We sell building-brick toys from our own web shop and want a radio-controlled quadcopter that the buyer builds from studded plates and flies indoors.
Returns of toys like this come mostly from broken propellers, dead motors and builds that won't fly, and parcels get thrown about.

1. We expect 50,000 kits a year. Factory cost should stay under US$14, without transmitter and charger.
2. The built craft must fit within 150 x 150 mm with its propellers turning, stand no more than 45 mm high, and weigh no more than 80 g ready to fly.
3. It must fly for 0.11 hours (6.6 minutes) on a charge.
4. It must build with our plates: 8 mm grid, studs 4.8 mm across and 2.8 mm high, plates 4 mm high. A ten-year-old must be able to press pieces together and pull them apart. At least six pieces should be left over for other builds.
5. A buyer must get from open box to built craft in five minutes, without tools.
6. A 1.5 m fall onto a wooden floor should cost no more than pressing pieces back on. The buyer must be able to change a propeller or a motor by hand, with a part sent by post.
7. It must work with our four-channel 2.4 GHz transmitter at 25 m. It must also suit our charger for 3.7 V lithium packs, which has a two-pin connector of 2.0 mm pitch.
8. We'll sell propeller guards separately. Each needs a place outboard of its motor for a hook of 2 x 4 mm section.
9. The pilot must see from 5 m which way the craft faces.
10. It must meet EN 71-1 and EN 62115 for ages ten and up, and a blocked propeller must not burn out a motor.

The designer's answer:

**What flight and a fall ask for**

1. *Lift.* I plan for 70 g, so each rotor carries 17.5 g in hover. Mixed flying is budgeted at 19 W. Over 0.11 h that is 2.1 Wh, or 565 mAh at 3.7 V, so I take a 600 mAh pouch cell of 41.2 x 23.5 x 7.2 mm.

2. *Falls.* A 1.5 m fall that stops in 5 mm means 1500/5 = 300 g. The 16.2 g cell then pushes with 48 N, and the whole craft with 206 N. Pieces should separate before they break.

**A ring of studs round the cell**

3. *Frame.* A one-piece moulded cross would be lighter, but it isn't a brick build, and one broken arm would scrap it. I use a ring plate of 8 x 5 studs with the cell in its opening of 48.2 x 24.2 mm. A ring of 7 x 5 would open only 40.2 mm, too short for the cell.

4. *Rotor positions.* Each corner has a tab with one stud, and a motor pod plugs in under corner and tab. The rotor axis lies 17.6 mm from the corner stud, which leaves about 0.2 mm between the tab's end and the pod's tube. With tabs at 45 degrees the rotors would be 56.9 mm apart fore and aft, and 59 mm propellers would collide. At 60 degrees from the long side they are 62.5 mm apart and clear by 3.5 mm.

5. *Propeller size.* Ideal hover power goes as one over diameter, so 46 mm propellers would need 28% more. I use the 59 mm that fits.

6. *Electronics.* The controller box hangs under the ring and is also the landing foot. On top it would block the cell. Two strips, smooth between their end studs, space it 4 mm below the ring, so the pods clear the floor by 7.3 mm instead of 3.3. The cell lies on them. Studs there would lift its top to 10 mm in a bay 8 mm high.

7. *Caging the cell.* A 1 x 2 plate under the ring's right side puts one stud into the opening. That ends the bay at 41.7 mm and leaves 6.5 mm beyond it for the leads. Two 1 x 5 plates bridge the cell on a pair of 1 x 4 plates, and lift off to change it.

**Studs that grip but let go**

8. *Grip.* Socket walls of 1.05 mm act as springs. Their ribs hold a stud with 0.05 mm of interference, on its lowest 1 mm only. Studs and the gaps between ribs are held to ±0.01 mm. I estimate 3 to 12 N a stud, and twice that in the ring's corners.

9. *Thrust.* Thrust presses the pods up against the ring. At 0.29 N it tries to lever the corner stud out with 0.29 x 5.7/11.9 = 0.14 N, far below the grip.

10. *Impact.* A pod with its motor weighs about 6.4 g and pulls down with 19 N at 300 g. About the arm's inner end that is 19 x 21.5 = 409 N mm. Its two studs resist 12 x 11.9 + 24 x 3.9 = 236 N mm at most. A 1 x 5 plate under each side ties its two arms together and adds at most 12 x 3.9 = 47 N mm, so the pod lets go.

**Motors cheap enough to post**

11. *Drive.* Brushless motors would last longer, but each needs a three-phase controller, which adds cost. I use brushed coreless motors, 8.5 x 20 mm, with the propeller straight on the 1 mm shaft.

| Each rotor | Needs (estimate) | Motor gives |
|---|---|---|
| Hover | 1.6 x 17.5/30 = 0.93 mN m | 1.4 mN m rated |
| Full throttle, 24,000 rpm, 30 g | 1.6 mN m | 1.4 rated, 4 peak |

Full throttle is therefore for bursts. Two bronze bushings in each motor carry the shaft.

12. *Motor seat.* Three ribs grip the can's lowest 1.5 mm, and a snap cap keeps it in. The floor slot passes the motor's plug, so a motor changes by hand without soldering.

13. *Guards and heading.* Each pod has an eye with an opening of 2.3 x 4.2 mm for the guard's hook. Front propellers are red and rear ones black, and two blue lamps face forward.

**Leads and current**

14. One 29 x 35.2 mm board carries radio, sensors and motor stages, with one keyed two-pin socket per motor. Motor leads run through the pod's floor and over the tie plate to the box's side. The supply lead leaves at the rear, nipped 0.3 mm by a rib. There is no switch: unplugging the cell isolates the craft. The controller reads each motor's current and cuts all four after 0.25 s of overload.

**Making 50,000 kits**

- Ring, plates, strips, pods, caps and box: ABS, injection moulded. Powder printing can't hold ±0.01 mm on the grips.
- Ring and plates: pin gates in dimples in the stud tops, so no gate mark stands proud.
- Box and cap: openings run out to an edge or form where the mould halves shut, so the tools need no slides.
- Propellers: polypropylene, moulded, because it bends where a stiffer plastic snaps. Two tools, one per hand, serve both colours.
- Board: 1 mm FR4, two layers.
- Bought: motors, cell, connectors, lamps, and four 1.7 x 7 mm screws.

**Putting it together**

Factory:
1. Solder the sockets, lamps and supply lead to the board, lay it in the shell, add the lid and drive the four screws.
2. Thread the motor leads through the pods, push the motors home and snap on the caps.

Buyer:
1. Press the two strips and the box under the ring.
2. Press the pods up into the corners, then the cell's stop, then the two tie plates, with the motor leads laid above them. The motor plugs can't be threaded through afterwards.
3. Add the 1 x 2 plates on the tabs and the 1 x 4 plates on the long sides.
4. Lay in the cell and bridge it.
5. Press on the propellers only now, so that no blade is in the way of hands pressing studs. Hold each pod from below: this takes about 40 N, and a pod lets go at 13 N or less.
6. Plug in the motors, hook on the guards (still to be drawn), and only then plug in the cell.

**Check against the brief**

1. Volume: moulding suits it, but not shown. The busiest tool must make 12 x 50,000 = 600,000 1 x 2 plates a year; its cavities and cycle time have to be worked out. Cost: not costed; needs quotes before release, with guards and flight plug. Brushed motors, direct drive, one pod for all corners and tools without slides serve it.
2. Size: met without guards, 132.6 x 121.5 mm over the turning propellers and 38.7 mm high; width and height with guards still open. Mass: met on the 70 g estimate without guards and flight plug, to be weighed with both.
3. Flight time: doubtful with this cell, to be tested with guards and flight plug in. 2.22 Wh/19 W = 0.117 h without them. Hover power goes as mass to the power 1.5, so 0.11 h holds only up to 70 x (0.117/0.11)^(2/3) = 72.9 g.
4. Plate system: met in size, with an 8 mm grid, studs of 4.8 x 2.8 mm and plates 4 mm high; grip to be tested. Eight pieces left over: met.
5. Build time: to be tested. No tools: met.
6. Fall: to be tested. Changing motor and propeller by hand: to be tested; I estimate 40 N to pull off a new propeller.
7. Transmitter and range: to be tested. Charger connector: met in pins and pitch; fit to be tested.
8. Guard hook: met, with 0.3 and 0.2 mm to spare.
9. Heading at 5 m: to be tested.
10. Both standards: not met, as the flight plug and the guards aren't drawn yet; to be tested with both in. Motor cut-off: to be tested.

Parcels and dead motors, which you also name: the packing isn't designed yet and must be drop-tested with a kit inside. Motor life isn't known and needs an endurance run at hover load.

Weak spots, of which I accept only the fifth:
- The supply connector is rated 2 A but carries 19/3.7 = 5.1 A on average and 4 x 2.1 = 8.4 A at full throttle. It can overheat, and your charger fixes it for charging only. Before release the pack needs a second plug for flight and the board a socket to match, both with leads and rated for at least 11.1 A: a full cell of 4.2 V can push 8.4 x (4.2/3.7)² = 10.8 A through the motors, and the board takes 0.3 A. Their room, mass and cost have to be worked out.
- After losses in cell and leads I expect 90 to 100 g of thrust, only 1.3 to 1.4 times the weight at 70 g. At 80 g, which guards, flight plug and a larger cell may bring, it is 1.13 to 1.25 times; whether the craft still climbs and steers well must be tested at its final weight. If not, it needs stronger motors or less mass.
- Blade edges are 0.25 mm thick and the tips reach 74 m/s at 3.7 V and at most 74 x 4.2/3.7 = 84 m/s on a full cell, without guards in the kit. This is the main risk under EN 71-1. Before release, guards that keep fingers off the turning blades must therefore come in every kit, not only by separate sale; their size, mass and cost have to be worked out within the 150 mm, the 45 mm and the 80 g. Guards and flight plug together may add only 2.9 g before the flight time falls short, so the craft will probably need a larger cell and a bay to suit. The model still has the 600 mAh cell and its bay, and lacks the guards, the flight plug and its socket.
- Nothing but lead colour and blade slope stops a buyer swapping left and right pods or propellers. Pods, propellers and ring corners need matching marks, which the model lacks, and the instructions must point to them.
- The cell sits 3.25 mm left of centre, so the left rotors carry about 2% more than average.
- On a full cell each motor plug can carry 10.8/4 = 2.7 A at full throttle, 8% over its rated 2.5 A. Only bursts reach it, but the controller must still be programmed to hold each motor to 2.5 A.

design.py (build123d, millimetres) builds the pieces and their assembly, and ends with product, the parts list, where each made piece names the folder of its shop programs. Its other words: bodies: what moves as one, the first standing still; joins: how the copies of a body hold; joints: a tree, each at 0 in the pose drawn; cables: drawn only; order: each copy with the way it comes from, and how far; show: about six seconds of the product at work; beside: lies by the product; yearly: how many are made in a year; spec: the ratings, loads, sizes and flows of such a product; drives: what moves each axis; balances: it walks, flies, swims or balances; tolerances: datums, sizes and fits that matter, by piece.

FILE: design.py
"""Building-brick toy quadcopter, built up from its kit. Front (lamps, red propellers) is +y."""
import math

from build123d import *


# ---- Stud system: 8 mm toy brick grid with 4.8 mm studs
PITCH = 8
PLAY = 0.2                      # a plate is this much shorter than its cells
PLATE_W = PITCH - PLAY
PLATE_H = 4
STUD_D, STUD_H, STUD_EDGE = 4.8, 2.8, 0.3
STUD_LAND, STUD_RELIEF = 1, 0.1         # a stud grips with its foot, at the socket's mouth, where the walls give most
SOCKET_W, SOCKET_DEPTH = 5.7, 3         # its thin walls are the springs that press the ribs on a stud
GRIP_RIB_T, GRIP_RIB_L = 0.9, 2.8
GRIP = 0.05                     # interference of a stud between a socket's ribs
GRIP_BAND = 0.01                # plus or minus, on each size that grips: a brick mould's pins and cores are ground to a gauge
STUD_PLAY = 0.05                # pins and end ribs only locate a stud, so that errors of pitch add no force
PIN_D, PIN_BORE = PITCH - STUD_D - STUD_PLAY, 1.3
STUD_CORE_D, STUD_CORE_H = 2.6, 2.6     # studs are cored from below
DIMPLE_D, DIMPLE_DEPTH, GATE_D = 2.2, 0.3, 1.1
DRAFT, SHUT_OFF = 0.6, 3        # on walls, and where one half of a mould closes on the other

# ---- Ring plate
RING_COLUMNS, RING_ROWS = 8, 5
CORNER_X, CORNER_Y = (RING_COLUMNS - 1) * PITCH / 2, (RING_ROWS - 1) * PITCH / 2
TAB_ANGLE = 60                  # from the long side
CORNERS = [(-1, 1), (1, 1), (1, -1), (-1, -1)]      # front left, front right, rear right, rear left
RING_GATES = [(sx * (CORNER_X - PITCH), sy * CORNER_Y) for sx, sy in CORNERS]
CORNER_RIBS = (TAB_ANGLE / 2 - 45, TAB_ANGLE / 2 + 90, 225)     # a corner stud has a rib from each angle of the walls
BAY_LEAD_IN = 0.3               # round the opening, for the cell

# ---- Controller box
BOX_W, BOX_L, BOX_H, WALL = 4 * PITCH - PLAY, 5 * PITCH - PLAY, 3 * PLATE_H, 1
BOX_STUD_X, BOX_STUD_BORE = 1.5 * PITCH, 3
SEAM = 0.15                     # between shell and lid
LAMP_X, LAMP_Z, LAMP_HOLE = 11.5, 4.75, 3.3
COLLAR_D, COLLAR_L, LID_EDGE = 5.4, 1.8, 0.8
EYE_Z, EYE_D, EYE_TONGUE_W = 8, 3, 6.6
SLOT_W, SLOT_Z, SLOT_H = 10.6, 5.9, 1.7
SCREWS = [(sx * BOX_STUD_X, sy * PITCH / 2) for sx, sy in CORNERS]
SCREW_D, SCREW_L, SCREW_HEAD_D, SCREW_HEAD_H = 1.7, 7, 3.2, 1.4
PILOT_D, BOSS_D, RIB_T = 1.35, 3.4, 0.9
POST_D, POST_BORE, SCREW_CLEAR = 5.4, 3.6, 2.1
RELIEF_Y, RELIEF_W, RELIEF_NIP = -16.4, 7, 0.3                          # the rib that grips the supply leads

# ---- Board and what is soldered to it
BOARD_W, BOARD_L, BOARD_T, BOARD_R, BOARD_Z = 29, 35.2, 1, 1, 5
JACK_W, JACK_L, JACK_H, JACK_PITCH, JACK_PIN = 4.25, 5.5, 3.5, 1.25, 0.3    # Molex PicoBlade 53048-0210
JACK_BACK = 1.05                # from its pins to its back
JACK_MOUTH = BOX_W / 2 - 0.1
JACK_X = JACK_MOUTH - JACK_L + JACK_BACK
JACK_Y = {1: 12, -1: -13.5}
NOTCH_W, NOTCH_H = JACK_W + 0.9, BOARD_Z + 0.25
PLUG_FLANGE_W, PLUG_FLANGE_H, PLUG_L, PLUG_OUT = 4.25, 3.2, 4, 0.6      # Molex PicoBlade 51021-0200
PLUG_W, PLUG_H, PLUG_GRIP = 3.3, 2.4, 0.04
LAMP_D, LAMP_FLANGE_D, LAMP_FLANGE_T, LAMP_L = 3, 3.8, 1, 5.2           # T-1 lamp
LAMP_PITCH, LAMP_LEAD, LAMP_LEAD_L = 2.5, 0.5, 2.5
LAMP_Y = BOARD_L / 2            # its flange butts on the board's edge
SUPPLY_PITCH, SUPPLY_Y, SUPPLY_HOLE = 4.6, -12.5, 1.15

# ---- Motor pod and its cap; heights from the pod's underside
REACH = 17.6                    # corner stud to rotor axis
POD_D, POD_H, POD_FLOOR, POD_EDGE = 11.2, 16, 1.1, 0.5
ARM_Z = 4.7
LEDGE_Z, LEDGE_D, POD_BORE, MOTOR_ROOM = 2.4, 6.8, 8.7, 0.2
SEAT_RIBS, SEAT_RIB_D, SEAT_RIB_TOP, SEAT_LEAD_IN = 3, 1, 13, 2
SEAT_GRIP, SEAT_GRIP_L, SEAT_PLAY = 0.09, 1.5, 0.04     # on the diameter: the ribs' feet grip the can, the rest guides it
LEAD_SLOT_L, LEAD_SLOT_W = 5.2, 3.6     # passes the motor's plug
CATCH_Z = 14.5                  # underside of the barbs
ARM_PARTING_X = -2.6            # where the mould's parting steps down to the arm
LUG_Z, LUG_W, LUG_REACH, LUG_T, LUG_BAR = 13.8, 6.4, 9.2, 1.6, 1.1
EAR_W, EAR_TOP = 4.9, 18.4
BARB_W, BARB, LATCH_PLAY = 2.3, 0.3, 0.15
CAP_D, CAP_TOP_D, CAP_T, CAP_HOLE, CAP_BORE = 11.2, 10.8, 1.2, 5.4, 8.7
WINDOW_W, WINDOW_Z, WINDOW_R = 3, 20.4, 3.95
# a loop's legs are as thin as ABS fills, and long enough to spring over the barb without a set
LOOP_W, LOOP_GAP, LOOP_T, LOOP_BAR, LOOP_ROOT, LOOP_TOP = 5.8, 2.7, 1, 1.1, 19.3, 20.4
LOOP_Y, LOOP_FOOT = POD_D / 2 + 0.25, CATCH_Z - LATCH_PLAY - LOOP_BAR
BARB_TIP = LOOP_Y - LOOP_BAR * math.tan(math.radians(SHUT_OFF)) + BARB

# ---- Coreless motor 8.5 x 20; heights from its rear face
MOTOR_D, MOTOR_L, SHAFT_D, SHAFT_OUT = 8.5, 20, 1, 5
NOSE_D, NOSE_H, CAN_T = 3, 0.5, 0.4
SLEEVE_D, SLEEVE_Z, BUSH_D, BUSH_L = 2.6, 5.4, 2, 1.5
MAGNET_D, MAGNET_Z, MAGNET_L = 6.2, 6, 13
COIL_D, COIL_T, COIL_Z, COIL_L = 7.3, 0.35, 4, 14.8
END_CAP_H, END_CAP_FLOOR, COMMUTATOR_D, FLANGE_T = 3.4, 1.2, 1.6, 1
BRUSH_L, BRUSH_T, BRUSH_H = 5.4, 0.2, 0.8
CAP_H = LEDGE_Z + MOTOR_L + MOTOR_ROOM + CAP_T

# ---- Propeller; heights from the hub's underside
PROP_D, HUB_D, HUB_H, HUB_GAP, BLADE_Z = 59, 4.4, 8.1, 0.4, 4
HUB_BORE, HUB_DEPTH, HUB_LEAD_IN = SHAFT_D + 0.1, SHAFT_OUT - HUB_GAP, 0.3
HUB_GRIP = 0.07                 # of its three flats on the shaft's diameter
# radius, half chord, blade angle, greatest thickness, camber; the blade is no thinner than a mould fills in PP
BLADE = [(1.1, 1.8, 29, 1.6, 0.3), (2.4, 2.7, 28, 1.3, 0.35), (4.5, 3.4, 26, 1.15, 0.4), (9, 3.9, 21.5, 1.1, 0.45), (14, 4.1, 18, 1.05, 0.45),
         (20, 3.8, 14, 1, 0.4), (24.5, 3.2, 12, 0.95, 0.35), (27.3, 2.3, 11, 0.9, 0.3), (28.8, 1.4, 10.5, 0.8, 0.3), (PROP_D / 2, 0.5, 10, 0.5, 0.3)]
# the aerofoil from its round nose to its thin tail: share of the chord, share of the thickness that is added to the edges'
AEROFOIL, BLADE_EDGE = [(0, 0), (0.04, 0.5), (0.13, 0.88), (0.35, 1), (0.62, 0.93), (0.82, 0.64), (1, 0)], 0.25
GUSSET_Y, GUSSET_L, GUSSET_H, GUSSET_T = 1, 2.8, 2, 0.7
BLADE_SPAN = 4.5                # the half chord over which the camber is measured

# ---- Cell and supply plugs
# the pack is bought to +/-0.5 in length and width and +/-0.2 in thickness; its bay of 41.7 x 24.2 x 8 takes the largest, swollen by 8%
CELL_L, CELL_W, CELL_H, CELL_R, TAPE_L = 41.2, 23.5, 7.2, 1.5, 5
FOLD_T, FOLD_L = 0.5, 0.5       # the pouch's side seams, which stand out at its tail
STOP_X = CORNER_X - PITCH       # the stud that ends the bay and leaves the leads a room of their own
CELL_X = (PLATE_W / 2 - CORNER_X + STOP_X - STUD_D / 2) / 2
SUPPLY_PLUG_W, SUPPLY_PLUG_H, SUPPLY_PLUG_PITCH = 5.6, 3.6, 2
WHITE_L, BLACK_L, NOSE_L, NECK_W, NECK_L = 9, 7, 4.5, 4.4, 2.2
MOTOR_WIRE, SUPPLY_WIRE = 0.8, 1.4

# ---- Levels of the build
RING_Z = BOX_H + PLATE_H
POD_Z = RING_Z - PLATE_H - ARM_Z
MOTOR_Z = POD_Z + LEDGE_Z
PROP_Z = MOTOR_Z + MOTOR_L + NOSE_H + HUB_GAP
SPARES_X, SPARES = -84, 7       # the kit's plates that this build leaves over lie to the left of it
SUPPLY_PLUGS = (4, -37, 8)      # where the two housings meet as they hang on their leads

UP = (Align.CENTER, Align.CENTER, Align.MIN)
DOWN = (Align.CENTER, Align.CENTER, Align.MAX)
SLOPE = math.tan(math.radians(DRAFT))


def cells(count, start=None):
    """Stud centres along x, about the origin unless a start is given."""
    first = -(count - 1) * PITCH / 2 if start is None else start
    return [(first + k * PITCH, 0) for k in range(count)]


def corner(sx, sy, out=0, z=0, heading=TAB_ANGLE):
    """A place so far out from the corner stud, as a rule on the tab's centre line, with x pointing outward."""
    angle = math.atan2(sy * math.sin(math.radians(heading)), sx * math.cos(math.radians(heading)))
    return Location((sx * CORNER_X + out * math.cos(angle), sy * CORNER_Y + out * math.sin(angle), z), math.degrees(angle))


def drafted(length, width, height, z=0, angle=DRAFT):
    """A block that stands at z and narrows upward."""
    with BuildPart(mode=Mode.PRIVATE) as block:
        with BuildSketch(Plane.XY.offset(z)):
            Rectangle(length, width)
        extrude(amount=height)
        draft(block.faces().filter_by(Plane.XY, reverse=True), Plane.XY.offset(z), angle)
    return block.part


def stud(dimple=False):
    """One stud on z = 0. A gated stud has a dimple with the gate's pip in it."""
    with BuildPart(mode=Mode.PRIVATE) as part:
        with BuildSketch(Plane.XZ):
            Polygon((0, 0), (STUD_D / 2, 0), (STUD_D / 2, STUD_LAND), (STUD_D / 2 - STUD_RELIEF, STUD_H), (0, STUD_H), align=None)
        revolve(axis=Axis.Z)
        chamfer(part.edges().filter_by(GeomType.CIRCLE).sort_by(Axis.Z)[-1], STUD_EDGE)
        if dimple:
            with BuildSketch(Plane.XY.offset(STUD_H)):
                Circle(DIMPLE_D / 2)
                Circle(GATE_D / 2, mode=Mode.SUBTRACT)
            extrude(amount=-DIMPLE_DEPTH, mode=Mode.SUBTRACT)
    return part.part


def facing(spots, *angles):
    """Places on stud centres, with x pointing each of those ways."""
    return [Location((x, y, 0), angle) for x, y in spots for angle in angles]


def ribbed(plan, gripping, locating):
    """A socket's plan with its round-nosed ribs. Each stands on the x axis of its place and points at the stud there."""
    with BuildSketch(mode=Mode.PRIVATE) as socket:
        add(plan)
        for places, across in ((gripping, STUD_D - GRIP), (locating, STUD_D + STUD_PLAY)):
            with Locations(*[at * Pos((across + GRIP_RIB_L) / 2, 0) for at in places]):
                SlotOverall(GRIP_RIB_L, GRIP_RIB_T, mode=Mode.SUBTRACT)
    return socket.sketch


def studded(blank, socket, studs, pins, gates, z=0):
    """Gives a blank, whose underside is at z, its socket, pins and cored studs."""
    with BuildPart(mode=Mode.PRIVATE) as part:
        add(blank)
        extrude(socket.moved(Pos(0, 0, z)), amount=SOCKET_DEPTH, dir=(0, 0, 1), mode=Mode.SUBTRACT)
        with BuildSketch(Plane.XY.offset(z)):
            with Locations(*pins):
                Circle(PIN_D / 2)
                Circle(PIN_BORE / 2, mode=Mode.SUBTRACT)
        extrude(amount=SOCKET_DEPTH)
        for spots, shape in (([s for s in studs if s not in gates], stud()), (gates, stud(dimple=True))):
            with Locations(*[(x, y, z + PLATE_H) for x, y in spots]):
                add(shape)
        with Locations(*[(x, y, z + SOCKET_DEPTH) for x, y in studs]):
            Cone(STUD_CORE_D / 2, STUD_CORE_D / 2 - 0.1, STUD_CORE_H, align=UP, mode=Mode.SUBTRACT)
    return part.part


def plate_gate(count, smooth=False):
    """The stud that carries a plate's gate."""
    return cells(count)[-1 if smooth else 1 if count > 2 else 0]


def plate(count, smooth=False):
    """A plate one stud wide; a smooth one keeps only its end studs."""
    blank = drafted(count * PITCH - PLAY, PLATE_W, PLATE_H)
    with BuildSketch() as plan:
        Rectangle((count - 1) * PITCH + SOCKET_W, SOCKET_W)
    row = cells(count)
    socket = ribbed(plan.sketch, facing(row, 90, -90), facing(row[:1], 180) + facing(row[-1:], 0))
    return studded(blank, socket, row[::count - 1 if smooth else 1], cells(count - 1), [plate_gate(count, smooth)])


def make_plate_1x2():
    return plate(2)


def make_plate_1x4():
    return plate(4)


def make_plate_1x5():
    return plate(5)


def make_smooth_strip():
    return plate(5, smooth=True)


def ring_band(width):
    """The ring's plan with its four tabs, for a band of that width along the studs."""
    with BuildSketch(mode=Mode.PRIVATE) as band:
        Rectangle(2 * CORNER_X + width, 2 * CORNER_Y + width)
        Rectangle(2 * CORNER_X - width, 2 * CORNER_Y - width, mode=Mode.SUBTRACT)
        with Locations(*[corner(*c) for c in CORNERS]):
            Rectangle(PITCH + width / 2, width, align=(Align.MIN, Align.CENTER))
    return band.sketch


def make_ring_plate():
    def long_sides(columns):
        return [(x, sy * CORNER_Y) for x, _ in cells(columns) for sy in (1, -1)]

    def short_sides(rows):
        return [(sx * CORNER_X, y) for y, _ in cells(rows) for sx in (1, -1)]

    def round_the_ring(columns, rows, out):
        return long_sides(columns) + short_sides(rows) + [tuple(corner(*c, out).position)[:2] for c in CORNERS]

    with BuildPart() as blank:
        extrude(ring_band(PLATE_W), amount=PLATE_H, dir=(0, 0, 1))
        draft(blank.faces().filter_by(Plane.XY, reverse=True), Plane.XY, DRAFT)
        chamfer(blank.faces().sort_by(Axis.Z)[-1].inner_wires()[0].edges(), BAY_LEAD_IN)
    tabs = [corner(*c, PITCH) for c in CORNERS]
    gripping = (facing(long_sides(RING_COLUMNS - 2), 90, -90) + facing(short_sides(RING_ROWS - 2), 0, 180)
                + [tab * Rot(0, 0, angle) for tab in tabs for angle in (90, -90)]
                + [corner(*c, heading=angle) for c in CORNERS for angle in CORNER_RIBS])
    studs = round_the_ring(RING_COLUMNS, RING_ROWS - 2, PITCH)
    pins = round_the_ring(RING_COLUMNS - 1, RING_ROWS - 1, PITCH / 2)
    return studded(blank.part, ribbed(ring_band(SOCKET_W), gripping, tabs), studs, pins, RING_GATES)


def pod_radius(z):
    """The tube is widest at the catches, where the mould parts."""
    return POD_D / 2 - abs(CATCH_Z - z) * SLOPE


def pod_bore():
    """The room for the motor: a well for its leads, a ledge, and a drafted bore whose straight ribs guide the can and grip its rear end."""
    foot, guide = SEAT_RIB_D / 2, (SEAT_RIB_D - SEAT_GRIP - SEAT_PLAY) / 2
    with BuildPart(mode=Mode.PRIVATE) as rib:
        with BuildSketch(Plane.XZ):
            Polygon((0, LEDGE_Z), (foot, LEDGE_Z), (foot, LEDGE_Z + SEAT_GRIP_L), (guide, LEDGE_Z + SEAT_GRIP_L + 0.5), (guide, SEAT_RIB_TOP),
                    (guide / 4, SEAT_RIB_TOP + SEAT_LEAD_IN), (0, SEAT_RIB_TOP + SEAT_LEAD_IN), align=None)
        revolve(axis=Axis.Z)
    with BuildPart(mode=Mode.PRIVATE) as bore:
        with BuildSketch(Plane.XZ):
            Polygon((0, POD_FLOOR), (LEDGE_D / 2 - 0.1, POD_FLOOR), (LEDGE_D / 2, LEDGE_Z), (POD_BORE / 2, LEDGE_Z),
                    (POD_BORE / 2 + (EAR_TOP - LEDGE_Z) * SLOPE, EAR_TOP), (0, EAR_TOP), align=None)
        revolve(axis=Axis.Z)
        with PolarLocations((MOTOR_D - SEAT_GRIP) / 2 + foot, SEAT_RIBS):
            add(rib.part, mode=Mode.SUBTRACT)
    return bore.part


def over_arm():
    """The space round the arm, which the bore's half of the mould reaches down into: a block wider than the tube, with sloping sides."""
    with BuildPart(mode=Mode.PRIVATE) as space:
        with Locations((ARM_PARTING_X - 1.5 * REACH, 0)):
            add(drafted(3 * REACH, POD_D + 3, EAR_TOP - ARM_Z, ARM_Z, -SHUT_OFF))
    return space.part


def make_motor_pod():
    """The tube stands on the origin; its arm points to -x, the eye for a propeller guard to +x."""
    arm_end = -REACH - PLATE_W / 2
    with BuildPart() as tube:
        with BuildSketch(Plane.XZ) as wall:
            Polygon((0, 0), (pod_radius(0), 0), (POD_D / 2, CATCH_Z), (pod_radius(EAR_TOP), EAR_TOP), (0, EAR_TOP), align=None)
            fillet(wall.vertices().group_by(Axis.Y)[0].sort_by(Axis.X)[-1], POD_EDGE)
        revolve(axis=Axis.Z)
        # over the arm the tube's draft runs the other way
        with BuildPart(mode=Mode.SUBTRACT):
            add(over_arm())
            with Locations((0, 0, ARM_Z)):
                Cone(pod_radius(ARM_Z), pod_radius(ARM_Z) - EAR_TOP * SLOPE, EAR_TOP, align=UP, mode=Mode.SUBTRACT)
    with BuildPart() as arm:
        with Locations((arm_end / 2, 0)):
            add(drafted(-arm_end, PLATE_W, PLATE_H, ARM_Z))
    with BuildSketch() as plan:
        Rectangle(REACH + SOCKET_W / 2, SOCKET_W, align=(Align.MAX, Align.CENTER))
    studs = cells(2, start=-REACH)
    socket = ribbed(plan.sketch, facing(studs, 90, -90), facing(studs[:1], 180))
    with BuildPart() as pod:
        add(studded(arm.part, socket, studs, [(-REACH + PITCH / 2, 0)], studs[:1], ARM_Z))
        with Locations((-REACH + 1.5 * PITCH, 0, ARM_Z)):
            Cone(PIN_D / 2 - 0.1, PIN_D / 2, SOCKET_DEPTH, align=UP)
        add(tube.part)
        # the rim, with two ears that key the cap
        with BuildSketch(Plane.XY.offset(POD_H)):
            Rectangle(2 * POD_D, 2 * POD_D)
            Rectangle(EAR_W, 2 * POD_D, mode=Mode.SUBTRACT)
        extrude(amount=EAR_TOP, mode=Mode.SUBTRACT)
        # barbs
        with BuildSketch(Plane.YZ):
            tip = BARB_TIP
            Polygon((-tip, CATCH_Z), (tip, CATCH_Z), (tip, CATCH_Z + 0.6), (POD_D / 2 - 0.4, EAR_TOP), (0.4 - POD_D / 2, EAR_TOP), (-tip, CATCH_Z + 0.6), align=None)
        extrude(amount=BARB_W / 2, both=True)
        # guard eye
        with BuildSketch(Plane.XY.offset(LUG_Z)) as eye:
            Rectangle(LUG_REACH, LUG_W, align=(Align.MIN, Align.CENTER))
            fillet(eye.vertices().group_by(Axis.X)[-1], 0.6)
            near, far = POD_D / 2 + 0.2, LUG_REACH - LUG_BAR
            with Locations(((near + far) / 2, 0)):
                Rectangle(far - near, LUG_W - 2 * LUG_BAR, mode=Mode.SUBTRACT)
        extrude(amount=LUG_T)
        add(pod_bore(), mode=Mode.SUBTRACT)
        Box(LEAD_SLOT_W, LEAD_SLOT_L, POD_FLOOR, align=UP, mode=Mode.SUBTRACT)
    return pod.part


def cap_room():
    """The inside of the cap: the motor's room, and the notches behind the two loops."""
    with BuildPart(mode=Mode.PRIVATE) as room:
        add(drafted(LOOP_W, 2 * LOOP_Y, LOOP_ROOT - LOOP_FOOT, LOOP_FOOT, SHUT_OFF))
        fillet(room.edges().group_by(Axis.Z)[-1].filter_by(Axis.X), LOOP_T / 3)
        with Locations((0, 0, POD_H)):
            Cone(CAP_BORE / 2, CAP_BORE / 2 - (CAP_H - CAP_T - POD_H) * SLOPE, CAP_H - CAP_T - POD_H, align=UP)
    return room.part


def loop_gap():
    """The opening between a loop's two legs."""
    with BuildPart(mode=Mode.PRIVATE) as gap:
        with BuildSketch(Plane.XZ):
            with Locations((0, LOOP_FOOT + LOOP_BAR)):
                Trapezoid(LOOP_GAP + 0.15, LOOP_TOP - LOOP_FOOT, 90 - DRAFT, rotation=180, align=(Align.CENTER, Align.MAX))
        extrude(amount=POD_D, both=True)
    return gap.part


def make_pod_cap():
    """Drawn at its height on the pod. Four windows show the motor's can; two loops snap over the barbs."""
    with BuildPart() as cap:
        with Locations((0, 0, POD_H)):
            Cone(CAP_D / 2, CAP_TOP_D / 2, CAP_H - POD_H, align=UP)
        fillet(cap.edges().sort_by(Axis.Z)[-1], POD_EDGE)
        with BuildPart() as loops:
            add(drafted(LOOP_W, 2 * (LOOP_Y + LOOP_T), LOOP_TOP - LOOP_FOOT, LOOP_FOOT, SHUT_OFF))
            fillet(loops.edges().group_by(Axis.Z)[-1].filter_by(Axis.X), 0.9)
            add(loop_gap(), mode=Mode.SUBTRACT)
        add(cap_room(), mode=Mode.SUBTRACT)
        with Locations((0, 0, WINDOW_Z)):
            with PolarLocations(WINDOW_R, 4, 45):
                Box(POD_D, WINDOW_W, CAP_H, align=(Align.MIN, Align.CENTER, Align.MIN), mode=Mode.SUBTRACT)
        with Locations((0, 0, CAP_H)):
            Hole(CAP_HOLE / 2)
    return cap.part


def blade_height(y, angle, camber):
    """The blade's middle surface; the leading edge is toward +y on the blade that points to +x."""
    return BLADE_Z + y * math.tan(math.radians(angle)) + camber * (1 - (y / BLADE_SPAN) ** 2)


def make_propeller_ccw():
    with BuildPart() as blade:
        for radius, half, angle, thickness, camber in BLADE:
            stations = [(half * (1 - 2 * along), BLADE_EDGE + share * (thickness - BLADE_EDGE)) for along, share in AEROFOIL]
            with BuildSketch(Plane.YZ.offset(radius)):
                with BuildLine():
                    back, face = (Spline(*[(y, blade_height(y, angle, camber) + side * t / 2) for y, t in stations]) for side in (1, -1))
                    Line(back @ 0, face @ 0)
                    Line(back @ 1, face @ 1)
                make_face()
        loft()
        # two gussets on the root
        (root, _, angle, _, camber), tip = BLADE[0], GUSSET_L + HUB_D / 2
        for y in (-GUSSET_Y, GUSSET_Y):
            z = blade_height(y, angle, camber)
            with BuildSketch(Plane.XZ.offset(-y)):
                Polygon((root, z), (tip, z), (tip, z + 0.2), (root, z + GUSSET_H), align=None)
            extrude(amount=GUSSET_T / 2, both=True)
    with BuildPart() as propeller:
        with BuildSketch(Plane.XZ):
            with BuildLine():
                r = HUB_D / 2
                Polyline((0, HUB_H), (0, 0), (r - 0.1, 0), (r, BLADE_Z - 1.2), (r, HUB_H - r + GATE_D / 2))
                RadiusArc((r, HUB_H - r + GATE_D / 2), (GATE_D / 2, HUB_H), GATE_D / 2 - r)
                Line((GATE_D / 2, HUB_H), (0, HUB_H))
            make_face()
        revolve(axis=Axis.Z)
        with PolarLocations(0, 2):
            add(blade.part)
        # the bore clears the shaft but for three flats, which are crushed on it
        with BuildSketch():
            Circle(HUB_BORE / 2)
            RegularPolygon((SHAFT_D - HUB_GRIP) / 2, 3, major_radius=False, mode=Mode.INTERSECT)
        extrude(amount=HUB_DEPTH, mode=Mode.SUBTRACT)
        Cone(HUB_BORE / 2 + HUB_LEAD_IN, HUB_BORE / 2 - HUB_LEAD_IN, 2 * HUB_LEAD_IN, align=UP, mode=Mode.SUBTRACT)
    return propeller.part


def make_propeller_cw():
    with BuildPart() as propeller:
        add(make_propeller_ccw())
        mirror(about=Plane.XZ, mode=Mode.REPLACE)
    return propeller.part


def front_opening(gap=0):
    """The part of the front wall that belongs to the lid, less a gap all round."""
    with BuildSketch(mode=Mode.PRIVATE) as opening:
        Trapezoid(BOX_W - 2 * (WALL + gap), LAMP_Z - gap, 90 - SHUT_OFF, align=(Align.CENTER, Align.MIN))
        Trapezoid(EYE_TONGUE_W - 2 * gap, EYE_Z - gap, 90 - SHUT_OFF, align=(Align.CENTER, Align.MIN))
    return opening.sketch


def front_holes():
    with BuildSketch(mode=Mode.PRIVATE) as holes:
        with Locations((-LAMP_X, LAMP_Z), (LAMP_X, LAMP_Z)):
            Circle(LAMP_HOLE / 2)
        with Locations((0, EYE_Z)):
            Circle(EYE_D / 2)
    return holes.sketch


FRONT = Plane.XZ.offset(-BOX_L / 2)     # looks into the box
REAR = Plane.XZ.offset(BOX_L / 2)       # looks out of it


def lamp_collars():
    """The collars round the two lamps, of which shell and lid each keep a half."""
    with BuildPart(mode=Mode.PRIVATE) as collars:
        with BuildSketch(FRONT.offset(WALL / 2)):
            with Locations((-LAMP_X, LAMP_Z), (LAMP_X, LAMP_Z)):
                Circle(COLLAR_D / 2)
        extrude(amount=-COLLAR_L - WALL / 2)
    return collars.part


def shell_room():
    with BuildPart(mode=Mode.PRIVATE) as room:
        add(drafted(BOX_W - 2 * WALL, BOX_L - 2 * WALL, BOX_H - WALL))
        fillet(room.edges().group_by(Axis.Z)[-1], WALL / 2)
    return room.part


def shell_notches():
    """Openings in the shell's walls, all open to the rim: lamps, supply lead, motor sockets."""
    with BuildPart(mode=Mode.PRIVATE) as notches:
        with BuildSketch(FRONT):
            add(front_opening())
            add(front_holes())
        extrude(amount=2 * WALL, both=True)
        with BuildSketch(REAR):
            Trapezoid(SLOT_W, SLOT_Z + SLOT_H, 90 - SHUT_OFF, align=(Align.CENTER, Align.MIN))
        extrude(amount=2 * WALL, both=True)
        with BuildSketch(Plane.YZ):
            with Locations(*[(y, 0) for y in JACK_Y.values()]):
                Trapezoid(NOTCH_W, NOTCH_H, 90 - SHUT_OFF, align=(Align.CENTER, Align.MIN))
        extrude(amount=BOX_W / 2 + 2 * WALL, both=True)
    return notches.part


def make_box_shell():
    ceiling, seat = BOX_H - WALL, BOARD_Z + BOARD_T
    with BuildPart() as shell:
        add(drafted(BOX_W, BOX_L, BOX_H))
        add(shell_room(), mode=Mode.SUBTRACT)
        add(lamp_collars())
        add(shell_notches(), mode=Mode.SUBTRACT)
        # hollow studs, and the dimple in the middle
        with Locations(*[(sx * BOX_STUD_X, sy * CORNER_Y, BOX_H) for sx, sy in CORNERS]):
            add(stud())
            Cone(BOX_STUD_BORE / 2 - 0.1, BOX_STUD_BORE / 2, STUD_H, align=UP, mode=Mode.SUBTRACT)
        with Locations((0, 0, BOX_H - 0.1)):
            Cone(DIMPLE_D / 2, DIMPLE_D / 2 + 0.1, 0.1, align=UP, mode=Mode.SUBTRACT)
        # bosses for the board, each tied to the wall
        with Locations(*[(x, y, seat) for x, y in SCREWS]):
            Cone(BOSS_D / 2, BOSS_D / 2 + 0.1, ceiling - seat, align=UP)
        with BuildSketch(Plane.XY.offset(ceiling)):
            with Locations(*[(math.copysign(BOX_W / 2 - 2 * WALL, x), y) for x, y in SCREWS]):
                Rectangle(3 * WALL, RIB_T)
        extrude(amount=-3)
        with Locations(*[(x, y, BOX_H) for x, y in SCREWS]):
            Hole(PILOT_D / 2)
        # strain relief: this rib presses the supply leads on the board
        with BuildSketch(Plane.XY.offset(ceiling)):
            with Locations((0, RELIEF_Y)):
                Rectangle(RELIEF_W, RIB_T + 0.1)
        extrude(amount=seat + SUPPLY_WIRE - RELIEF_NIP - ceiling, taper=DRAFT)
    return shell.part


def lid_front():
    """The lid's front wall. Up to the lamps its face leans outward, so that the mould draws from under the collars."""
    inner, outer, seam = BOX_L / 2 - WALL - SEAM - 0.1, BOX_L / 2 - 0.1, LAMP_Z - SEAM
    with BuildPart(mode=Mode.PRIVATE) as front:
        with BuildSketch(Plane.YZ):
            Polygon((inner, WALL), (inner, 0), (outer, 0), (outer + seam * SLOPE, seam),
                    (outer + (2 * seam - EYE_Z) * SLOPE, EYE_Z), (inner + (EYE_Z - WALL) * SLOPE, EYE_Z), align=None)
        extrude(amount=BOX_W / 2, both=True)
        add(lamp_collars())
        with BuildSketch(FRONT):
            add(front_opening(SEAM))
            add(front_holes(), mode=Mode.SUBTRACT)
        extrude(amount=2 * WALL, both=True, mode=Mode.INTERSECT)
    return front.part


def make_box_lid():
    """The floor of the box. Its tongues close the shell's notches; its posts clamp the board."""
    width = BOX_W - 2 * (WALL + SEAM)
    with BuildPart() as lid:
        Box(width, BOX_L - 2 * (WALL + SEAM), WALL, align=UP)
        with BuildSketch(REAR.offset(-0.05)):
            Trapezoid(SLOT_W - 2 * SEAM, SLOT_Z, 90 - SHUT_OFF, align=(Align.CENTER, Align.MIN))
        extrude(amount=-WALL - 2 * SEAM)
        tongue = lid.faces().filter_by(Axis.Y).filter_by(lambda f: f.bounding_box().max.Z > 3)
        draft(tongue, Plane.XY.offset(WALL), DRAFT)
        add(lid_front())
        # its long edges are rounded
        with BuildSketch(FRONT) as section:
            Rectangle(width, BOX_H, align=(Align.CENTER, Align.MIN))
            fillet(section.vertices().group_by(Axis.Y)[0], LID_EDGE)
        extrude(amount=2 * BOX_L, both=True, mode=Mode.INTERSECT)
        with Locations(*[(0, y) for y in JACK_Y.values()]):
            Box(2 * JACK_MOUTH, NOTCH_W - 3 * SEAM, WALL, align=UP)
        # posts with wells for the screw heads
        with Locations(*SCREWS):
            Cone(POST_D / 2, POST_D / 2 - BOARD_Z * SLOPE, BOARD_Z, align=UP)
            Cone(POST_BORE / 2, POST_BORE / 2 - BOARD_Z * SLOPE, BOARD_Z - WALL, align=UP, mode=Mode.SUBTRACT)
            Cylinder(SCREW_CLEAR / 2, BOARD_Z, align=UP, mode=Mode.SUBTRACT)
    return lid.part


def jack_place(sx, sy):
    """A motor socket hangs under the board, between its two pins, with its mouth outward."""
    return Location((sx * JACK_X, JACK_Y[sy], BOARD_Z), 90 - 90 * sx)


def make_controller_board():
    with BuildPart() as board:
        with BuildSketch():
            RectangleRounded(BOARD_W, BOARD_L, BOARD_R)
            with Locations(*SCREWS):
                Circle(SCREW_CLEAR / 2, mode=Mode.SUBTRACT)
            with Locations(*[(sx * JACK_X, JACK_Y[sy]) for sx, sy in CORNERS]):
                with GridLocations(0, JACK_PITCH, 1, 2):
                    Circle(0.25, mode=Mode.SUBTRACT)
            with Locations((-SUPPLY_PITCH / 2, SUPPLY_Y), (SUPPLY_PITCH / 2, SUPPLY_Y)):
                Circle(SUPPLY_HOLE / 2, mode=Mode.SUBTRACT)
        extrude(amount=BOARD_T)
    return board.part


# ---- Bought parts
def plug_section(tight=0):
    """The motor plug across x, with the key that lets it in one way only."""
    with BuildSketch(mode=Mode.PRIVATE) as section:
        Rectangle(PLUG_W - tight, PLUG_H - tight)
        with Locations((0, -PLUG_H / 2)):
            Rectangle(1, 0.5)
    return section.sketch


def make_motor_socket():
    mouth = JACK_L - JACK_BACK
    with BuildPart() as socket:
        with Locations((-JACK_BACK, 0)):
            Box(JACK_L, JACK_W, JACK_H, align=(Align.MIN, Align.CENTER, Align.MAX))
        with BuildSketch(Plane.YZ.offset(mouth)):
            with Locations((0, -JACK_H / 2)):
                add(plug_section(PLUG_GRIP))
        extrude(amount=PLUG_OUT - PLUG_L, mode=Mode.SUBTRACT)
        with GridLocations(0, JACK_PITCH, 1, 2):
            Cylinder(JACK_PIN / 2, BOARD_T + 0.8, align=UP)
    return socket.part


def make_motor_plug():
    """Its back, where the leads enter, is at the origin."""
    with BuildPart() as plug:
        with BuildSketch(Plane.YZ):
            add(plug_section())
        extrude(amount=-PLUG_L)
        Box(PLUG_OUT, PLUG_FLANGE_W, PLUG_FLANGE_H, align=(Align.MAX, Align.CENTER, Align.CENTER))
        with BuildSketch(Plane.YZ):
            with GridLocations(JACK_PITCH, 0, 2, 1):
                Rectangle(0.9, 1.2)
        extrude(amount=-1, mode=Mode.SUBTRACT)
    return plug.part


def make_lamp():
    with BuildPart() as lamp:
        Cylinder(LAMP_D / 2, LAMP_L, align=UP)
        fillet(lamp.edges().sort_by(Axis.Z)[-1], LAMP_D / 2 - 0.1)
        Cylinder(LAMP_FLANGE_D / 2, LAMP_FLANGE_T, align=UP)
        with GridLocations(LAMP_PITCH, 0, 2, 1):
            Box(LAMP_LEAD, LAMP_LEAD, LAMP_LEAD_L, align=DOWN)
    return lamp.part


def make_screw():
    with BuildPart() as screw:
        Cylinder(SCREW_HEAD_D / 2, SCREW_HEAD_H, align=UP)
        fillet(screw.edges().sort_by(Axis.Z)[-1], 0.6)
        with Locations((0, 0, SCREW_HEAD_H)):
            Box(1.8, 0.4, 0.8, align=DOWN, mode=Mode.SUBTRACT)
            Box(0.4, 1.8, 0.8, align=DOWN, mode=Mode.SUBTRACT)
        point = 0.8 * SCREW_D
        Cylinder(SCREW_D / 2, SCREW_L - point, align=DOWN)
        with Locations((0, 0, -SCREW_L)):
            Cone(0.15, SCREW_D / 2, point, align=UP)
    return screw.part


def tube(outer, inner, z, length):
    with BuildPart(mode=Mode.PRIVATE) as part:
        with BuildSketch(Plane.XY.offset(z)):
            Circle(outer / 2)
            Circle(inner / 2, mode=Mode.SUBTRACT)
        extrude(amount=length)
    return part.part


def make_motor_can():
    """Drawn steel can with the sleeve that carries magnet and bushings."""
    with BuildPart() as can:
        Cylinder(MOTOR_D / 2, MOTOR_L, align=UP)
        chamfer(can.edges().filter_by(GeomType.CIRCLE), 0.2)
        Cylinder(MOTOR_D / 2 - CAN_T, MOTOR_L - CAN_T, align=UP, mode=Mode.SUBTRACT)
        add(tube(NOSE_D, BUSH_D, MOTOR_L, NOSE_H))
        add(tube(SLEEVE_D, BUSH_D, SLEEVE_Z, MOTOR_L - SLEEVE_Z))
        Hole(BUSH_D / 2)
    return can.part


def make_motor_magnet():
    return tube(MAGNET_D, SLEEVE_D, MAGNET_Z, MAGNET_L)


def make_motor_bushing():
    return tube(BUSH_D, SHAFT_D + 0.04, 0, BUSH_L)


def make_motor_end_cap():
    with BuildPart() as cap:
        Cylinder(MOTOR_D / 2 - CAN_T, END_CAP_H, align=UP)
        with Locations((0, 0, END_CAP_FLOOR)):
            Box(BRUSH_L, 3.4, END_CAP_H, align=UP, mode=Mode.SUBTRACT)
    return cap.part


def make_motor_brush():
    with BuildPart() as brush:
        with Locations((0, COMMUTATOR_D / 2, END_CAP_H - 0.6)):
            Box(BRUSH_L, BRUSH_T, BRUSH_H, align=(Align.CENTER, Align.MIN, Align.MAX))
    return brush.part


def make_motor_shaft():
    with BuildPart() as shaft:
        with Locations((0, 0, END_CAP_FLOOR)):
            Cylinder(SHAFT_D / 2, MOTOR_L + NOSE_H + SHAFT_OUT - END_CAP_FLOOR, align=UP)
        chamfer(shaft.edges().filter_by(GeomType.CIRCLE), 0.1)
    return shaft.part


def make_motor_rotor():
    """The hollow winding, on the flange of the commutator."""
    with BuildPart() as rotor:
        add(tube(COIL_D, COIL_D - 2 * COIL_T, COIL_Z, COIL_L))
        add(tube(COIL_D, SHAFT_D, COIL_Z, FLANGE_T))
        add(tube(COMMUTATOR_D, SHAFT_D, END_CAP_FLOOR + 0.4, SLEEVE_Z - END_CAP_FLOOR - 0.5))
    return rotor.part


def make_battery_cell():
    with BuildPart() as cell:
        with Locations((FOLD_L - CELL_L / 2, 0)):
            Box(CELL_L - TAPE_L - FOLD_L, CELL_W, CELL_H, align=(Align.MIN, Align.CENTER, Align.MIN))
        fillet(cell.edges().filter_by(Axis.X), CELL_R)
        fillet(cell.edges().group_by(Axis.X)[0], CELL_R / 2)
        with Locations((-CELL_L / 2, 0, CELL_H / 2)):
            with GridLocations(0, CELL_W - FOLD_T, 1, 2):
                Box(FOLD_L + CELL_R, FOLD_T, CELL_H - 2 * CELL_R, align=(Align.MIN, Align.CENTER, Align.CENTER))
    return cell.part


def make_battery_protection():
    """The protection board, taped over the cell's terminal end."""
    with BuildPart() as end:
        with Locations((CELL_L / 2, 0)):
            Box(TAPE_L, CELL_W, CELL_H, align=(Align.MAX, Align.CENTER, Align.MIN))
        fillet(end.edges().group_by(Axis.X)[-1] + end.edges().filter_by(Axis.X), CELL_R)
    return end.part


def supply_nose(tight=0):
    """The keyed nose of the battery's plug, toward -x."""
    with BuildPart(mode=Mode.PRIVATE) as nose:
        with BuildSketch(Plane.YZ) as section:
            Rectangle(SUPPLY_PLUG_W - 1.2 - tight, SUPPLY_PLUG_H - 1.2 - tight)
            chamfer(section.vertices().group_by(Axis.Y)[-1], 0.6)
        extrude(amount=-NOSE_L)
    return nose.part


def supply_housing(length, way):
    with BuildPart(mode=Mode.PRIVATE) as housing:
        with BuildSketch(Plane.YZ):
            RectangleRounded(SUPPLY_PLUG_W, SUPPLY_PLUG_H, 0.4)
        extrude(amount=way * length)
        with BuildSketch(Plane.YZ.offset(way * length)):
            with GridLocations(SUPPLY_PLUG_PITCH, 0, 2, 1):
                Rectangle(1.6, 1.8)
        extrude(amount=-way * 1.5, mode=Mode.SUBTRACT)
    return housing.part


def make_supply_socket():
    with BuildPart() as socket:
        add(supply_housing(WHITE_L, -1))
        add(supply_nose(PLUG_GRIP), mode=Mode.SUBTRACT)
    return socket.part


def make_battery_plug():
    with BuildPart() as plug:
        add(supply_housing(BLACK_L, 1))
        with Locations((BLACK_L, 0)):
            with GridLocations(0, NECK_W + SUPPLY_PLUG_W, 1, 2):
                Box(2 * NECK_L, SUPPLY_PLUG_W, SUPPLY_PLUG_H, mode=Mode.SUBTRACT)
        add(supply_nose())
    return plug.part

if __name__ == "__main__":
    plate_2, plate_4, plate_5, strip = make_plate_1x2(), make_plate_1x4(), make_plate_1x5(), make_smooth_strip()
    pod, cap, cw, ccw = make_motor_pod(), make_pod_cap(), make_propeller_cw(), make_propeller_ccw()
    can, magnet, bushing, end_cap = make_motor_can(), make_motor_magnet(), make_motor_bushing(), make_motor_end_cap()
    brush, shaft, rotor = make_motor_brush(), make_motor_shaft(), make_motor_rotor()
    socket, plug, lamp, screw = make_motor_socket(), make_motor_plug(), make_lamp(), make_screw()
    motors = [corner(*c, REACH, MOTOR_Z) for c in CORNERS]
    clockwise, anticlockwise = motors[0::2], motors[1::2]
    bushings = [Pos(0, 0, z) for z in (SLEEVE_Z, MOTOR_L + NOSE_H - BUSH_L)]
    hubs = [Location(corner(*c, REACH, PROP_Z).position) for c in CORNERS]
    lengthwise = 90
    assembly = Compound(children=[
        Location((0, 0, RING_Z)) * make_ring_plate(),  # Ring plate-1
        Location() * make_box_shell(),  # Box shell-1
        Location() * make_box_lid(),  # Box lid-1
        Location((0, 0, BOARD_Z)) * make_controller_board(),  # Controller board-1
        *[jack_place(*c) * socket for c in CORNERS],  # Motor socket
        *[jack_place(*c) * Location((JACK_L - JACK_BACK + PLUG_OUT, 0, -JACK_H / 2)) * plug for c in CORNERS],  # Motor plug
        *[Location((x, LAMP_Y, LAMP_Z), (-90, 0, 0)) * lamp for x in (-LAMP_X, LAMP_X)],  # Lamp
        *[Location((x, y, BOARD_Z - WALL), (180, 0, 0)) * screw for x, y in SCREWS],  # Box screw
        *[Location((x, 0, BOX_H), lengthwise) * strip for x in (-BOX_STUD_X, BOX_STUD_X)],  # Smooth strip
        Location((SPARES_X, 4 * PITCH, 0)) * strip,  # Smooth strip-3
        *[Location((x, 0, RING_Z - 2 * PLATE_H), lengthwise) * plate_5 for x in (-CORNER_X, CORNER_X)],  # Plate 1x5
        *[Location((x, 0, RING_Z + 2 * PLATE_H), lengthwise) * plate_5 for x in (-PITCH / 2, PITCH / 2)],  # Plate 1x5
        *[Location((0, y, RING_Z + PLATE_H)) * plate_4 for y in (CORNER_Y, -CORNER_Y)],  # Plate 1x4
        *[corner(*c, PITCH / 2, RING_Z + PLATE_H) * Rot(0, 0, 180) * plate_2 for c in CORNERS],  # Plate 1x2
        Location((STOP_X + PITCH / 2, 0, RING_Z - PLATE_H)) * plate_2,  # Plate 1x2-5
        *[Location((SPARES_X, CORNER_Y - k * (PITCH + 1), 0)) * plate_2 for k in range(SPARES)],  # Plate 1x2
        *[corner(*c, REACH, POD_Z) * pod for c in CORNERS],  # Motor pod
        *[corner(*c, REACH, POD_Z) * cap for c in CORNERS],  # Pod cap
        *[at * can for at in clockwise],  # Motor can CW
        *[at * magnet for at in clockwise],  # Motor magnet CW
        *[at * level * bushing for level in bushings for at in clockwise],  # Motor bushing CW
        *[at * end_cap for at in clockwise],  # Motor end cap CW
        *[at * Rot(0, 0, a) * brush for a in (0, 180) for at in clockwise],  # Motor brush CW
        *[at * shaft for at in clockwise],  # Motor shaft CW
        *[at * rotor for at in clockwise],  # Motor rotor CW
        *[at * can for at in anticlockwise],  # Motor can CCW
        *[at * magnet for at in anticlockwise],  # Motor magnet CCW
        *[at * level * bushing for level in bushings for at in anticlockwise],  # Motor bushing CCW
        *[at * end_cap for at in anticlockwise],  # Motor end cap CCW
        *[at * Rot(0, 0, a) * brush for a in (0, 180) for at in anticlockwise],  # Motor brush CCW
        *[at * shaft for at in anticlockwise],  # Motor shaft CCW
        *[at * rotor for at in anticlockwise],  # Motor rotor CCW
        hubs[0] * cw,  # Red propeller CW-1
        hubs[1] * ccw,  # Red propeller CCW-1
        hubs[2] * cw,  # Black propeller CW-1
        hubs[3] * ccw,  # Black propeller CCW-1
        Location((CELL_X, 0, RING_Z)) * make_battery_cell(),  # Battery cell-1
        Location((CELL_X, 0, RING_Z)) * make_battery_protection(),  # Battery protection-1
        Location(SUPPLY_PLUGS) * make_supply_socket(),  # Supply socket-1
        Location(SUPPLY_PLUGS) * make_battery_plug(),  # Battery plug-1
    ])


RED, BLACK = "#f5232d plastic", "#1c1e21 plastic"
# Two kinds of motor, each with its brushes set for one way round. Both come with the plus lead on pin 1 of the plug.
MOTORS = {hand: f"coreless brushed DC motor 8520 {hand}, 3.7 V 6.5 W, 39000 rpm, 26 AWG leads, {leads}"
          for hand, leads in (("CW", "red plus and blue minus"), ("CCW", "white plus and black minus"))}
MOTOR_PARTS = {"can": {"material": "steel DC01", "finish": "nickel", "grams": 1.7},
               "magnet": {"material": "sintered steel", "finish": "blackened steel", "grams": 2.1},
               "bushing": {"material": "sintered bronze", "finish": "bronze", "grams": 0.02},
               "end cap": {"material": "PA6", "finish": "white plastic", "grams": 0.15},
               "brush": {"material": "phosphor bronze", "finish": "bronze"},
               "shaft": {"material": "stainless steel 420", "finish": "steel", "grams": 0.15},
               "rotor": {"material": "copper", "finish": "copper", "grams": 0.85}}
LOADED_RPM = 24000              # with its propeller at 3.7 V: 2.1 A, and 30 g of thrust
# the pack has two leads: its own board cuts off on a short, a flat or full cell and, by its thermistor, heat
BATTERY = "lithium polymer battery 3.7 V 0.6 Ah 25C with protection board and thermistor"
ROTORS = ["front left rotor", "front right rotor", "rear right rotor", "rear left rotor"]
PROPELLERS = ["Red propeller CW-1", "Red propeller CCW-1", "Black propeller CW-1", "Black propeller CCW-1"]
SENSE = [-1, 1, -1, 1]          # seen from above, anticlockwise is +
FOUR = range(1, 5)
TIE = {1: "Plate 1x5-1", 2: "Plate 1x5-2", 3: "Plate 1x5-2", 4: "Plate 1x5-1"}
ABOVE, BELOW = [0, 0, 1], [0, 0, -1]


def copies(piece, numbers=FOUR):
    return [f"{piece}-{k}" for k in numbers]


CELL_STOP = "Plate 1x2-5"
LEFT_OVER = ["Smooth strip-3", *copies("Plate 1x2", range(6, 6 + SPARES))]


def motor(part, k, second=False):
    """A part of the motor in pod k. A motor has a second bushing and a second brush."""
    return f"Motor {part} {'CW' if SENSE[k - 1] < 0 else 'CCW'}-{(k + 1) // 2 + 2 * second}"


def motor_parts(k):
    return [motor(part, k) for part in MOTOR_PARTS] + [motor(part, k, second=True) for part in ("bushing", "brush")]


def gauged(*points):
    """Round faces, each by a point on it, that are held to the band of the sizes that grip."""
    return [{"at": list(point), "size": [-GRIP_BAND, GRIP_BAND]} for point in points]


def gauged_plate(x, y, z=0):
    """The stud at that place, the two ribs that grip a stud under it, and the pin on its +x side. The rest of the row are held alike."""
    nose = (STUD_D - GRIP) / 2
    ribs = [{"at": [x, y + side * nose, z + STUD_LAND / 2], "position": GRIP_BAND} for side in (1, -1)]
    return gauged((x + STUD_D / 2, y, z + PLATE_H + STUD_LAND / 2), (x + PITCH / 2 - PIN_D / 2, y, z + STUD_LAND / 2)) + ribs


def cable(d, colour, way):
    return {"d": d, "finish": f"{colour} plastic", "through": [["frame", list(at), list(heading)] for at, heading in way]}


def motor_lead(sx, sy, pin, colour):
    """From the end cap through the pod's floor, over the tie beside one of its studs, and down to that pin of the plug."""
    side = sx * sy * (1 if pin == 1 else -1)        # 1 is the outer one
    apart, jack, level, back = side * JACK_PITCH / 2, abs(JACK_Y[sy]), BOARD_Z - JACK_H / 2, JACK_MOUTH + PLUG_OUT
    x, y, _ = (corner(1, 1, REACH) * Pos(0, apart, 0)).position
    bend, gap, over = 3.6, (PLATE_W / 2 + PITCH - STUD_D / 2 + apart) / 2, RING_Z - PLATE_H / 2 + apart / 2
    way = [((x, y, MOTOR_Z), (0, 0, -1)), ((x, y - bend, MOTOR_Z - bend), (0, -1, 0)),
           ((x, y - 10, POD_Z), (0, -1, 0.3)), ((x, gap + 4.5, over - 1), (0, -1, 0.3)), ((CORNER_X + PITCH / 2, gap, over), (-1, 0, 0)),
           ((CORNER_X - PITCH / 2 + 1.5, gap, over), (-1, 0, 0)), ((back + 5, (jack + gap + apart) / 2, (over + level) / 2), (-0.25, 0.75, -1)),
           ((back, jack + apart, level), (-1, 0, 0)), ((back - 1, jack + apart, level), (-1, 0, 0))]
    return cable(MOTOR_WIRE, colour, [[(sx * x, sy * y, z) for x, y, z in step] for step in way])


def supply_lead(side, colour):
    """From the board under the relief rib and through the rear slot, in an S to the white housing."""
    x, y, z = SUPPLY_PLUGS
    apart, level, bend = side * SUPPLY_PLUG_PITCH / 2, BOARD_Z + BOARD_T + SUPPLY_WIRE / 2, 5.6
    return cable(SUPPLY_WIRE, colour, [
        ((side * SUPPLY_PITCH / 2, SUPPLY_Y, level), (0, -1, 0)), ((apart, y + 3 * bend, level), (0, -1, 0)),
        ((-bend, y + 2 * bend - apart, level), (-1, 0, 0)), ((apart - 2 * bend, y + bend, z - 0.5), (0, -1, 0.1)),
        ((-bend, y + apart, z), (1, 0, 0)), ((x - WHITE_L + 1.5, y + apart, z), (1, 0, 0))])


def battery_lead(side, colour):
    """From the corner of the taped end down through the room that the stop leaves, aft beside the box, to the black housing."""
    x, y, z = SUPPLY_PLUGS
    apart, end = side * SUPPLY_PLUG_PITCH / 2, CELL_X + CELL_L / 2
    return cable(SUPPLY_WIRE, colour, [
        ((end, -7.8 + 0.8 * apart, RING_Z + 4.8), (1, -0.1, -0.6)), ((end + 3, -9 + 0.8 * apart, RING_Z + 0.5 - 0.4 * apart), (0.1, -0.45, -1)),
        ((end + 2.6 - 0.3 * apart, -15, RING_Z - 4.2 - 0.8 * apart), (-0.1, -1, -0.15)), ((end + 1 - apart, y + 7, z + 1), (0, -1, -0.2)),
        ((x + BLACK_L + 0.5, y + apart, z), (-1, 0, 0)), ((x + BLACK_L - 1.5, y + apart, z), (-1, 0, 0))])


product = {
    "name": "Building-brick toy quadcopter",
    "yearly": 50000,
    "pieces": {
        "Ring plate": {"folder": "ring_plate", "material": "ABS", "finish": RED},
        "Smooth strip": {"folder": "smooth_strip", "material": "ABS", "finish": BLACK},
        "Plate 1x5": {"folder": "plate_1x5", "material": "ABS", "finish": BLACK},
        "Plate 1x4": {"folder": "plate_1x4", "material": "ABS", "finish": BLACK},
        "Plate 1x2": {"folder": "plate_1x2", "material": "ABS", "finish": BLACK},
        "Motor pod": {"folder": "motor_pod", "material": "ABS", "finish": RED},
        "Pod cap": {"folder": "pod_cap", "material": "ABS", "finish": RED},
        "Box shell": {"folder": "box_shell", "material": "ABS", "finish": RED},
        "Box lid": {"folder": "box_lid", "material": "ABS", "finish": RED},
        "Red propeller CW": {"folder": "propeller_cw", "material": "PP", "finish": RED},
        "Red propeller CCW": {"folder": "propeller_ccw", "material": "PP", "finish": RED},
        "Black propeller CW": {"folder": "propeller_cw", "material": "PP", "finish": BLACK},
        "Black propeller CCW": {"folder": "propeller_ccw", "material": "PP", "finish": BLACK},
        "Controller board": {"folder": "controller_board", "material": "FR4", "finish": "green plastic"},
        "Box screw": {"bought": f"TAPPING {SCREW_D}x{SCREW_L}"},
        "Lamp": {"bought": "blue LED 3 mm, 3 V 20 mA, leads cropped", "material": "acrylic", "finish": "#c8d2ff plastic", "grams": 0.1},
        "Motor socket": {"bought": "Molex PicoBlade 53048-0210 socket, 2 pins", "material": "PA6", "finish": "white plastic", "grams": 0.1},
        "Motor plug": {"bought": "Molex PicoBlade 51021-0200 plug, 2 pins", "material": "PA6", "finish": "white plastic", "grams": 0.05},
        **{f"Motor {part} {hand}": {"bought": name, **words} for hand, name in MOTORS.items() for part, words in MOTOR_PARTS.items()},
        "Battery cell": {"bought": BATTERY, "finish": "#e6e8ee paint", "grams": 15},
        "Battery protection": {"bought": BATTERY, "finish": "#dba040 plastic", "grams": 1.2},
        "Supply socket": {"bought": "Molex 51006-0200 socket, 2 pins at 2.0 mm", "material": "PA6", "finish": "white plastic", "grams": 0.25},
        "Battery plug": {"bought": "Molex 51005-0200 plug, 2 pins at 2.0 mm", "material": "PA6", "finish": BLACK, "grams": 0.25},
    },
    "bodies": {"frame": ["Ring plate-1"],
               **{name: [motor("shaft", k), motor("rotor", k), propeller] for k, name, propeller in zip(FOUR, ROTORS, PROPELLERS)}},
    "joins": [
        *[[piece, "Ring plate-1", "press"] for piece in
          copies("Smooth strip", (1, 2)) + copies("Motor pod") + copies("Plate 1x2") + copies("Plate 1x4", (1, 2))],
        *[["Box shell-1", piece, "press"] for piece in copies("Smooth strip", (1, 2))],
        *[[below, above, "press"] for below in copies("Plate 1x4", (1, 2)) for above in copies("Plate 1x5", (3, 4))],
        *[[TIE[k], f"Motor pod-{k}", "press"] for k in FOUR],
        *[[CELL_STOP, piece, "press"] for piece in ("Ring plate-1", TIE[2])],
        *[[motor("can", k), f"Motor pod-{k}", "press"] for k in FOUR],
        *[[f"Pod cap-{k}", f"Motor pod-{k}", "snap"] for k in FOUR],
        *[[motor("shaft", k), propeller, "press"] for k, propeller in zip(FOUR, PROPELLERS)],
        *[[piece, "Controller board-1", "solder"] for piece in copies("Motor socket") + copies("Lamp", (1, 2))],
        # plugs hold by their contacts and friction locks, and pull apart by hand; the supply pair hangs on its four leads
        *[[f"Motor plug-{k}", f"Motor socket-{k}", "press"] for k in FOUR],
        ["Battery plug-1", "Supply socket-1", "press"],
        # the cell lies on the strips, caged by the ring, the stop's stud and the two bridge plates, which lift off to change it
        *[["Battery cell-1", strip, "rests"] for strip in copies("Smooth strip", (1, 2))],
    ],
    "joints": [{"name": name, "type": "hinge", "on": "frame", "moves": name, "at": list(corner(*c, REACH, MOTOR_Z + MOTOR_L).position), "axis": ABOVE}
               for name, c in zip(ROTORS, CORNERS)],
    "drives": [{"joint": name, "by": [motor("can", k), motor("rotor", k)], "rated": 0.0014, "peak": 0.004, "speed": LOADED_RPM * 6}
               for k, name in zip(FOUR, ROTORS)],
    "balances": True,
    "beside": LEFT_OVER,
    # Studs and the gaps between their ribs are gauged: the grip runs from 0.03 to 0.07, which presses a stud with 3 to 12 N, and one in
    # a corner of the ring with twice that. The motor seat's ribs and the propeller's flats are held likewise.
    "tolerances": {
        **{piece: {"features": gauged_plate(*cells(count)[0])} for piece, count in (("Smooth strip", 5), ("Plate 1x5", 5), ("Plate 1x4", 4), ("Plate 1x2", 2))},
        "Ring plate": {"features": gauged_plate(PITCH / 2, CORNER_Y)},
        "Motor pod": {"features": gauged_plate(-REACH, 0, ARM_Z) + [{"at": [(MOTOR_D - SEAT_GRIP) / 2, 0, LEDGE_Z + SEAT_GRIP_L / 2], "position": GRIP_BAND}]},
        "Box shell": {"features": gauged((BOX_STUD_X + STUD_D / 2, CORNER_Y, BOX_H + STUD_LAND / 2))},
        **{propeller.removesuffix("-1"): {"features": [{"at": [(HUB_GRIP - SHAFT_D) / 2, 0, HUB_DEPTH / 2], "place": GRIP_BAND / 2}]} for propeller in PROPELLERS},
    },
    #        +3V0, 300 mA from regulator U4, for controller U1, inertial sensor U2 and radio U3.
    # Motors 1 to 4 (1.2 A each in hover, 2.1 A at full throttle, 5 A stalled): low-side MOSFETs Q1 to Q4, sockets J1 to J4 with plus on pin 1,
    #        one pair of 26 AWG leads each, with which a two-pin PicoBlade bears 2.5 A; red and blue on the CW motors, white and black on the CCW.
    # Blocked propeller: U1 reads each motor's current on its shunt, R15 to R18, and cuts all four when one has drawn half as much again
    #        as its throttle calls for (3 A at full throttle) for 0.25 s.
    # Lamps D5 and D6 (6 mA each): from VBAT, sunk by two pins of U1, soldered to the board. There is no switch: the battery is unplugged.
    # The supply plugs are those of all toys of this size, and run over their lasting catalogue rating of 2 A for the minutes of a flight.
    "cables": [
        *[motor_lead(*c, pin, colour) for c, sense in zip(CORNERS, SENSE)
          for pin, colour in zip((1, 2), ("red", "#6f9be0") if sense < 0 else ("white", "black"))],
        *[lead(side, colour) for lead in (supply_lead, battery_lead) for side, colour in ((1, "red"), (-1, "black"))],
    ],
    "order": [
        {"put": ["Ring plate-1"]},
        {"put": copies("Smooth strip", (1, 2)), "from": BELOW, "travel": 10},
        {"group": "controller", "steps": [
            {"put": ["Box shell-1"]},
            {"group": "board", "steps": [
                {"put": ["Controller board-1"]},
                {"put": copies("Motor socket") + copies("Lamp", (1, 2)), "from": BELOW, "travel": 8}]},
            {"put": ["@board"], "from": BELOW, "travel": 12},
            {"put": ["Box lid-1"], "from": BELOW, "travel": 12},
            {"put": copies("Box screw"), "from": BELOW, "travel": 14}]},
        {"put": ["@controller"], "from": BELOW, "travel": 10},
        *[step for k in FOUR for step in (
            {"group": f"pod {k}", "steps": [
                {"put": [f"Motor pod-{k}"]},
                {"put": motor_parts(k), "from": ABOVE, "travel": 20},
                {"put": [f"Pod cap-{k}"], "from": ABOVE, "travel": 16}]},
            {"put": [f"@pod {k}"], "from": BELOW, "travel": 25})],
        {"put": [CELL_STOP], "from": BELOW, "travel": 20},
        {"put": copies("Plate 1x5", (1, 2)), "from": BELOW, "travel": 12},
        {"put": copies("Plate 1x2") + copies("Plate 1x4", (1, 2)), "from": ABOVE, "travel": 16},
        {"put": ["Battery cell-1", "Battery protection-1"], "from": ABOVE, "travel": 16},
        *[{"put": [bridge], "from": ABOVE, "travel": 12} for bridge in copies("Plate 1x5", (3, 4))],
        {"put": PROPELLERS, "from": ABOVE, "travel": 10},
        {"put": copies("Motor plug", (1, 4)), "from": [-1, 0, 0], "travel": 4},
        {"put": copies("Motor plug", (2, 3)), "from": [1, 0, 0], "travel": 4},
        {"put": ["Supply socket-1"], "from": [0, -1, 0], "travel": 10},
        {"put": ["Battery plug-1"], "from": [1, 0, 0], "travel": 6},
        {"put": LEFT_OVER, "from": ABOVE, "travel": 10},
    ],
    "show": [
        {"light": True, "seconds": 0.6},
        *[{"move": {name: 360 * sense * n for name, sense, n in zip(ROTORS, SENSE, turns)}, "seconds": seconds, "steady": True}
          for turns, seconds in (((1, 1, 1, 1), 1), ((5, 5, 5, 5), 1.6), ((8, 8, 10, 10), 1.4), ((13, 11, 15, 13), 1.4))],
    ],
    "spec": {"grams": 70, "volts": 3.7, "watts": 19, "run_hours": 0.11, "use": "toy", "rpm": LOADED_RPM},
}
